Subject: Clear 384-well plate for our screening labs

Hello,

Our labs run colour assays by robot and need a single-use, clear 384-well plate, about 1,000,000 a year. Each plate is filled, covered, shaken or spun, read from 400 to 700 nm by light passing vertically through the wells, and thrown away.

It must fit our equipment, which follows ANSI/SLAS 1 to 4:
- Footprint 127.76 x 85.48 mm and height 14.35 mm, each ±0.25.
- An unbroken flange 2.41 ±0.38 mm high, projecting at least 1.27 mm.
- Above it, for lids and grippers, an outline of 122.5 to 124.5 by 80.5 to 82.3 mm.
- 16 rows and 24 columns at 4.5 mm, with A1 centred 12.13 mm from the left edge and 8.99 mm from the back.

We fill 20 to 100 µl, and a well must hold at least 110 µl to the brim. Liquid shouldn't creep out during shaking. The reader needs a clear, flat area 2.5 mm across under every well, at least 1.4 mm above its bed, and stacking mustn't scratch it. Adhesive film must seal each well from its neighbours.

Robots squeeze the sides or ends with up to 26 N, and the plate may give 0.25 mm at most. They stack plates up to 0.7 mm off centre. The plates must then settle by themselves, with no more than 0.4 mm of play a side, and lift apart freely. An empty plate may weigh up to 80 g.

We spin at up to 2,000 g in flat carriers, dry or wet, with 100 µl of liquid of up to 1.2 g/ml in every well.

Plates see -20 to 60 °C, buffers, dilute ethanol and dilute bleach. Some lots are irradiated in their bags; none are autoclaved. Staff in gloves must feel which end is A1, find any well by eye, and have room for a short handwritten code.

Regards,
Assay Automation

# The design

The outside is largely settled by the equipment. What remains is how to get 110 µl into a 4.5 mm pitch, how to hang the wells so that they survive the spin, and how to make 384 deep pockets release from a tool.

**110 µl in a 4.5 mm pitch**

The height is 14.35 mm and the windows must stand at least 1.4 mm above the bed. I divide it into 11.35 mm of well, a 1.3 mm floor and 1.7 mm of air.

Round wells are the obvious first choice. With 0.8 mm left between mouths for the film, a round well with 1.5° of taper a side goes from 3.7 to 3.1 mm and holds 103 µl. Even lowered until only 1.4 mm of air remains, it holds 106 µl, which is still short. Steeper walls would reach 110 µl, but they release less easily from the tool. A sharp square holds about 132 µl, but liquid climbs sharp corners.

I take a rounded square: 3.7 mm with 1.1 mm corners at the mouth, and 3.1 mm with 0.5 mm corners at the floor. The areas at mouth, middle and floor are 12.65, 11.01 and 9.40 mm², so the volume is 11.35/6 x (12.65 + 4 x 11.01 + 9.40) = 125 µl. The flat sides also break up swirl when the plate is shaken. The taper is 0.3 mm in 11.35 mm, or 1.5° a side, which helps the well off its core pin.

The rounded mouths have a second use. Where four wells meet they leave a solid post 2.0 mm across the diagonal, while sharp corners would leave 1.1 mm. I need those posts for ejection.

**One body, in polystyrene**

A well frame with a separate clear sheet bonded underneath would allow a thinner window. It also brings a seal round each of 384 wells, any of which can leak. Moulding walls and floors together removes those seals, and the work at 400 to 700 nm needs no special window.

I choose medical polystyrene. It is clear over that range, stiff, takes irradiation, and bears buffers, dilute ethanol and dilute bleach. Polypropylene is tougher but hazy. Polycarbonate is clear and tough, but its stiffer melt is harder to force through webs 0.8 mm thick at the top. The price of polystyrene is brittleness: it breaks at about 45 MPa, so the spin decides much of the structure.

**Hanging the wells for the spin**

The plate weighs 72 g and the liquid 384 x 0.1 ml x 1.2 g/ml = 46 g. At 2,000 g that makes 0.118 kg x 2,000 x 9.81 = 2.3 kN.

Standing the well block on the carrier would be simplest. But the top of the next plate occupies that space in a stack, so the block must end above it. The flange has to carry the load.

Filling the border solid between wells and outer wall would do it, but adds about 14 cm³, or 15 g. That makes 87 g against a limit of 80, with thick sections that sink. So I leave a channel open below, 6.0 mm wide at the ends and 2.85 mm along the sides at its lower edge, under a 1.5 mm deck.

The deck alone isn't enough. Spread round the block's 365 mm perimeter, the load is 6.3 N/mm. At the ends the foot bears 7.9 mm outside the block, giving 50 N·mm per mm. Friction of 0.15 under a wet foot, acting 13.6 mm below the middle of the deck, takes off 12.9. A plain strip 1.5 mm thick then sees 6 x 37.1/1.5² = 99 MPa, and cracks.

Ribs must therefore tie the block to the skirt. With four on each long side and two on each end, an end rib would hold 36.6 mm of the block's edge and peak at about 35 MPa in a wet carrier. That is a margin of 1.3 on breaking, where three is usual for rotors. So I put a rib at every second wall between wells: eleven on each long side and seven on each end, 36 in all. The outermost then hold the most, 14.1 mm, and the peak falls to about 35 x 14.1/36.6 = 13.5 MPa. They run the full depth of the channel, 1.3 mm thick at the lower edge and 1.7 mm at the deck. Blends of 1.3 mm into block and skirt, and 1.0 mm into the deck, ease the corners where a brittle plastic would start to crack. The ribs also carry a gripper's squeeze into the block.

**Stacking without touching the windows**

Inside the flange is a recess 1.1 mm deep that drops over the plate below. The undersides of the skirt, the ribs and a 0.8 mm rim round the block all end at that level and land on the lower deck. The windows lie 0.6 mm higher, so they touch neither the plate below nor a carrier's pad.

The recess clears the lower plate by about 0.67 mm a side, too loose for the 0.4 mm asked. Twelve shallow lugs, 0.4 mm proud, bring the play down to about 0.27 mm. Sideways contact is then at the lugs, with room for a slightly bowed wall between them. For lead-in, the 0.6 mm rounded top edge, the 0.2 mm chamfer in the recess and the play add up to about 1 mm.

The skirt is 124.2 x 81.9 mm at the flange and about 123.6 x 81.3 mm at the top, inside the lid and gripper range from the 0.3 mm blend at its foot to the rounded top edge. Its corners at A1 and P1 are cut by 6 mm, which a gloved thumb can feel. The flange below stays unbroken.

**Getting it off 384 pins**

At a million a year, injection moulding in a hardened, straight-pull tool fits. Everything must draw along one line: 1.5° on the skirt, 1° in the channel pockets, 0.5° on the flange, and no undercut. The core pins sit in the moving half. The fixed half carries the polished face for the windows and 36 standing cores for the pockets.

The plate shrinks onto the pins and has to be pushed off from the mouth side. Pushing only on the border would bend the block, so 96 ejectors of 1.4 mm press on every second post in both directions. Another 14 press on the deck, eight of 3.8 mm and six of 2.0 mm, for 257 mm² in all. Their marks are sunk 0.05 mm on the posts and 0.1 mm on the deck, so that none lifts the film.

The gate can't be in a window or on the flange. It goes under the middle post, where the four window corners are 2.4 mm apart. The sprue is drilled off, leaving a dimple 2.2 mm across and 0.66 mm deep.

Rows and columns are marked by sunk ticks on the deck, bold at every fourth from the first. A panel 5 x 30 mm on the right end takes the written code.

There are no bought parts and nothing is joined. The order is: mould, eject, drill off the sprue under suction, remove static, inspect and leak-test samples, stack and bag.

**Against the brief**

- Footprint, height, flange and well grid: met at nominal size; the flange projects 1.8 mm. Moulded tolerances to be measured.
- Outline for lids and grippers: met between the blend at the foot and the rounded top edge.
- Brim volume: met, 125 µl. Creep during shaking: to be tested.
- Window: met, 3.1 mm square and flat on both faces, 1.7 mm above the bed and clear in the stack.
- Film: the land is 0.8 mm wide between wells but only 0.3 mm beside an ejector mark. It is unbroken; sealing is to be tested.
- Grip: I estimate 0.21 mm of give at 26 N with two ribs on each end, and seven give less. The sides have eleven ribs each, and these are less than half as long, so they should give less still. To be tested.
- Stacking: met on geometry, with 0.27 mm of play and about 1 mm of lead-in. Free settling and lifting to be tested.
- Mass: met, 68.5 cm³ x 1.05 g/cm³ = 72 g.
- Spin: missed as yet. I estimate a peak of about 13.5 MPa in the ribs in a wet carrier, a margin of 3.3 on breaking, but that is only scaled, and the stress at the gate's dimple isn't worked out, as set out below. To be tested, including with ethanol, which can craze stressed polystyrene.
- Temperature: met, as polystyrene softens only above about 80 °C, against 60, and stays solid and clear at -20.
- Liquids and irradiation: met by the material, except that ethanol under spin stress stays open, as above.
- A1 end by feel: met. Finding a well: met, but by counting ticks, which is slower than reading letters. Six ticks overlap ejector marks, though they are cut deeper.
- Written code: met, though two ejector marks interrupt the panel and leave 18 mm clear between them.

The spin is the weak spot. A plate that bursts at speed throws liquid and splinters and unbalances the rotor, so I hold it to the usual factor of three, or 45/3 = 15 MPa. That the ribs keep within that in a wet carrier isn't shown yet: the 13.5 MPa is scaled by load alone, while each rib now has a narrower strip of deck to help it. The outermost rib must be worked out as drawn, and thickened if it is over 15 MPa. Ribs also don't stop the block itself from sagging between its edges, so before release the stress at the gate's dimple, in the middle of its underside, must still be worked out and checked against the same 15 MPa. If it is higher, the gate needs another place or a thicker floor round it, which the model doesn't have. In a greased or PTFE-lined carrier the flange can spread and the ribs see about 13.5 x 50/37.1 = 18 MPa, which is over the limit, so there the plate needs a pad under the block's rim. The thick ribs may also leave slight sinks on skirt and deck, away from the wells.

design.py (build123d, millimetres) builds the pieces and their assembly, and ends with product, the parts list, where each made piece names the folder of its shop programs. Its other words: bodies: what moves as one, the first standing still; order: each copy with the way it comes from, and how far; stands: false if it is held, hung or bolted down; yearly: how many are made in a year; spec: the ratings, loads, sizes and flows of such a product.

FILE: design.py
"""384-well clear assay plate, 0.12 ml a well: one polystyrene moulding."""
from build123d import *


# Flange: SBS plate, ANSI/SLAS 1, 2 and 3 (short flange)
LENGTH, WIDTH, HEIGHT = 127.76, 85.48, 14.35
FLANGE_H, FLANGE_R = 2.41, 3.18
FLANGE_WALL = 1.4

# Skirt and deck: SBS top, which an SBS lid goes over
SKIRT_L, SKIRT_W, SKIRT_R = 124.2, 81.9, 1.0  # where it meets the flange
CORNER_CUT = 6.0  # at A1 and P1
EDGE_R, TOP_R = 0.3, 0.6  # the top edge leads a lid or the next plate on
WALL, DECK = 1.5, 1.5
DRAFT, POCKET_DRAFT, LEAST_DRAFT = 1.5, 1.0, 0.5  # degrees a side

# Wells 384, ANSI/SLAS 4: centred, so that A1 is 12.13 and 8.99 from the edges; 125 microlitres to the brim
COLUMNS, ROWS, PITCH = 24, 16, 4.5
MOUTH, MOUTH_R = 3.7, 1.1  # round corners stop wicking
WINDOW, WINDOW_R = 3.1, 0.5  # the flat floor that the reader looks through
WELL_DEPTH, FLOOR = 11.35, 1.3
BLOCK_L, BLOCK_W, BLOCK_R = 109.2, 73.2, 1.2  # at its foot
RIM, RIM_DRAFT = 0.8, 20  # keeps the windows off a carrier's pad and the plate below
GATE_D, GATE_DEPTH = 2.2, 0.66  # a dimple of 118 degrees under the middle crossing, between four windows

# Ribs, in line with the walls between wells; in a centrifuge they carry the block out to the flange
RIB_T = 1.3  # at the lower edge, which runs flush from rim to flange
RIB_X = [n * PITCH for n in range(-10, 11, 2)]
RIB_Y = [n * PITCH for n in range(-6, 7, 2)]
POCKET_R, ROOT_R = 1.3, 1.0  # their blends into block and skirt, and into the deck

# Stacking recess; its lugs centre it on the plate below, with about 0.3 of play a side
RECESS_DEPTH, LEAD_IN = 1.1, 0.2
LUG_R, LUG_PROUD, LUG_BLEND = 3.5, 0.4, 1.5
LUG_X, LUG_Y = (-51, -18, 18, 51), (-30, 30)

# Ejector marks and marking panel, sunk below the plane on which film seals
WELL_MARK_D = 1.4  # on every second crossing of the walls, both ways
END_MARKS, END_MARK_D, END_MARK_X, END_MARK_PITCH = 4, 3.8, 57.3, 21.8
SIDE_MARKS, SIDE_MARK_D, SIDE_MARK_Y, SIDE_MARK_PITCH = 3, 2.0, 38.2, 30.0
PANEL_L, PANEL_W = 5.0, 30.0
MARK_DEPTH, FAINT_DEPTH = 0.1, 0.05

TICK, BOLD_TICK, BOLD_EVERY = (1.5, 0.5), (2.4, 1.0), 4
TICK_DEPTH = 0.3

LEAN = 10
GRAMS = 72

DECK_Z = HEIGHT - DECK
BLOCK_Z = HEIGHT - WELL_DEPTH - FLOOR
A1_X, A1_Y = -PITCH * (COLUMNS - 1) / 2, PITCH * (ROWS - 1) / 2
POSE = Rot(90 - LEAN, 0, 0) * Pos(0, WIDTH / 2, 0)


def skirt_outline(inset, radius):
    """Plan of the skirt, with its two cut corners, moved in by inset."""
    with BuildSketch() as plan:
        Rectangle(SKIRT_L, SKIRT_W)
        chamfer(plan.vertices().group_by(Axis.X)[0], CORNER_CUT)
        offset(amount=-inset, kind=Kind.INTERSECTION)
        fillet(plan.vertices(), radius)
    return plan.sketch


def around(xs, ys, length, width):
    """Places on a rectangle, at xs on both long sides and ys on both short ones; their x points outward."""
    return ([Location((x, side * width / 2), side * 90) for x in xs for side in (1, -1)]
            + [Location((side * length / 2, y), 90 - side * 90) for y in ys for side in (1, -1)])


def level(part, z):
    """The flat faces of a part at height z."""
    return part.faces().filter_by(Plane.XY).filter_by_position(Axis.Z, z - 0.01, z + 0.01)


def pocket_plan(z):
    """Plan of the pockets under the deck at height z; their draft narrows them on the way up."""
    inset = (z - RECESS_DEPTH) * POCKET_DRAFT * 3.1416 / 180
    inside = skirt_outline(WALL + inset, POCKET_R - inset)
    with BuildSketch() as plan:
        add(inside)
        RectangleRounded(BLOCK_L + 2 * inset, BLOCK_W + 2 * inset, BLOCK_R + inset, mode=Mode.SUBTRACT)
        with Locations(around(RIB_X, RIB_Y, BLOCK_L, BLOCK_W)):
            Rectangle(SKIRT_L - BLOCK_L, RIB_T + 2 * inset, mode=Mode.SUBTRACT)
        fillet(plan.vertices(Select.LAST), POCKET_R - inset)
    return Pos(0, 0, z) * plan.sketch


def well_room():
    """The inside of one well, from its mouth at z = 0 down to its window."""
    with BuildPart() as well:
        with BuildSketch():
            RectangleRounded(MOUTH, MOUTH, MOUTH_R)
        with BuildSketch(Plane.XY.offset(-WELL_DEPTH)):
            RectangleRounded(WINDOW, WINDOW, WINDOW_R)
        loft(ruled=True)
    return well.part


def make_plate():
    """Lying on its flange, with A1 at -x, +y."""
    outside = skirt_outline(0, SKIRT_R)
    feet, roofs = pocket_plan(RECESS_DEPTH).faces(), pocket_plan(DECK_Z).faces()
    well = well_room()
    with BuildPart() as plate:
        # Flange, skirt and deck
        with BuildSketch():
            RectangleRounded(LENGTH, WIDTH, FLANGE_R)
        extrude(amount=FLANGE_H, taper=LEAST_DRAFT)
        with BuildSketch(Plane.XY.offset(FLANGE_H)):
            add(outside)
        extrude(amount=HEIGHT - FLANGE_H, taper=DRAFT)
        fillet(level(plate, HEIGHT).edges(), TOP_R)
        fillet(level(plate, FLANGE_H).edges(), EDGE_R)

        # Stacking recess with its lugs and lead-in
        with BuildSketch() as recess:
            RectangleRounded(LENGTH - 2 * FLANGE_WALL, WIDTH - 2 * FLANGE_WALL, FLANGE_R - FLANGE_WALL)
            with Locations(around(LUG_X, LUG_Y, LENGTH, WIDTH)), Locations((LUG_R - LUG_PROUD - FLANGE_WALL, 0)):
                Circle(LUG_R, mode=Mode.SUBTRACT)
            fillet(recess.vertices(Select.LAST), LUG_BLEND)
        extrude(amount=RECESS_DEPTH, taper=DRAFT, mode=Mode.SUBTRACT)
        fillet(level(plate, RECESS_DEPTH).edges(), EDGE_R)
        chamfer(level(plate, 0)[0].inner_wires().edges(), LEAD_IN)

        # 36 pockets under the deck leave the skirt, the well block and the ribs between them
        for foot in feet:
            roof = min(roofs, key=lambda face: (face.center() - foot.center()).length)
            loft([foot, roof], ruled=True, mode=Mode.SUBTRACT)
        fillet(level(plate, DECK_Z).edges(), ROOT_R)

        # The windows and the gate's dimple lie sunk inside the block's rim
        with BuildSketch(Plane.XY.offset(RECESS_DEPTH)):
            RectangleRounded(BLOCK_L - 2 * RIM, BLOCK_W - 2 * RIM, BLOCK_R)
        extrude(amount=BLOCK_Z - RECESS_DEPTH, taper=RIM_DRAFT, mode=Mode.SUBTRACT)
        fillet(level(plate, BLOCK_Z).edges(), EDGE_R)
        with Locations((0, 0, BLOCK_Z + GATE_DEPTH / 2)):
            Cone(GATE_D / 2, 0, GATE_DEPTH, mode=Mode.SUBTRACT)

        # Marking panel and ejector marks
        with BuildSketch(Plane.XY.offset(HEIGHT)):
            with Locations((END_MARK_X, 0)):
                Rectangle(PANEL_L, PANEL_W)
            with GridLocations(2 * PITCH, 2 * PITCH, COLUMNS // 2, ROWS // 2):
                Circle(WELL_MARK_D / 2)
        extrude(amount=-FAINT_DEPTH, mode=Mode.SUBTRACT)
        with BuildSketch(Plane.XY.offset(HEIGHT)):
            with GridLocations(2 * END_MARK_X, END_MARK_PITCH, 2, END_MARKS):
                Circle(END_MARK_D / 2)
            with GridLocations(SIDE_MARK_PITCH, 2 * SIDE_MARK_Y, SIDE_MARKS, 2):
                Circle(SIDE_MARK_D / 2)
        extrude(amount=-MARK_DEPTH, mode=Mode.SUBTRACT)

        # Index of rows and columns
        with BuildSketch(Plane.XY.offset(HEIGHT)):
            for row in range(ROWS):
                with Locations((-END_MARK_X, A1_Y - row * PITCH)):
                    Rectangle(*(TICK if row % BOLD_EVERY else BOLD_TICK))
            for column in range(COLUMNS):
                with Locations((A1_X + column * PITCH, SIDE_MARK_Y)):
                    Rectangle(*(TICK if column % BOLD_EVERY else BOLD_TICK), rotation=90)
        extrude(amount=-TICK_DEPTH, mode=Mode.SUBTRACT)

        # Wells
        with Locations((0, 0, HEIGHT)), GridLocations(PITCH, PITCH, COLUMNS, ROWS):
            add(well, mode=Mode.SUBTRACT)
    return plate.part


def act(name, mate, hand, place, by, curve, source):
    """One routine act, in which a hand grips or holds the plate; its curve is mm against N, with the plate lying flat."""
    return {"act": name, "mate": mate, hand: "Plate-1", "at": posed(place), "from": 0, "to": curve[-1][0],
            "by": by, "curve": curve, "source": source}


def posed(place):
    return [round(v, 2) for v in (POSE * Pos(place)).position]


if __name__ == "__main__":
    assembly = Compound(children=[
        POSE * make_plate(),  # Plate-1
    ])

WEIGHT = round(GRAMS * 9.81 / 1000, 2)
SKIRT_END, SKIRT_SIDE, TOP = (SKIRT_L / 2, 0, HEIGHT / 2), (0, SKIRT_W / 2, HEIGHT / 2), (0, 0, HEIGHT)
A1 = (A1_X, A1_Y, HEIGHT)

product = {
    "name": "384-well clear assay plate, 0.12 ml",
    "yearly": 1000000,
    "pieces": {"Plate": {"folder": "plate", "material": "PS medical", "finish": "clear"}},
    "bodies": {"plate": ["Plate-1"]},
    "order": [{"put": ["Plate-1"]}],
    "stands": False,
    "spec": {
        "grams": GRAMS,
        "mates": [["Plate-1", "SBS plate"], ["Plate-1", "SBS top"], ["Plate-1", "wells 384"]],
        "wetted": ["Plate-1"],
        "meets": ["water", "ethanol", "bleach"],
        "range_c": [-20, 60],
        "rcf": 2000,  # full, on its flange in a flat, ungreased carrier, or with the block's rim on a pad
        "loads": [{"on": "Plate-1", "newtons": 26, "way": [-1, 0, 0], "at": posed(SKIRT_END)}],  # a gripper's jaw
        "acts": [
            act("plate grip", "robot gripper", "grip", SKIRT_END, ["stiffness of skirt and ribs"],
                [[0, 0], [0.12, 15]], "worked"),
            act("lift", "bench", "grip", SKIRT_END, ["weight"], [[0, 0], [0.5, WEIGHT], [30, WEIGHT]], "worked"),
            act("plate in nest", "SBS nest", "grip", SKIRT_SIDE, ["nest spring on the flange"],
                [[0, 0], [2.5, 0], [3.5, 4], [4.8, 2], [5, 6]], "estimated"),
            act("tip into well", "tip 10", "hold", A1, ["floor of the well"],
                [[0, 0], [WELL_DEPTH, 0], [11.5, 1]], "estimated"),
            act("plate lid", "SBS lid", "hold", TOP, ["weight"], [[0, 0], [0.5, 0.2], [6.5, 0.2]], "worked"),
            act("press film on", "sealing film", "hold", TOP, ["adhesive"],
                [[0, 0], [5, 15], [120, 15], [125, 0]], "estimated"),
            act("seal peel", "sealing film", "hold", A1, ["adhesive"],
                [[0, 0], [5, 12], [15, 8], [120, 8], [125, 0]], "estimated"),
            act("stack", "next plate", "grip", SKIRT_END, ["weight"],
                [[0, -WEIGHT], [RECESS_DEPTH, -WEIGHT], [1.2, 0]], "worked"),
        ],
    },
}
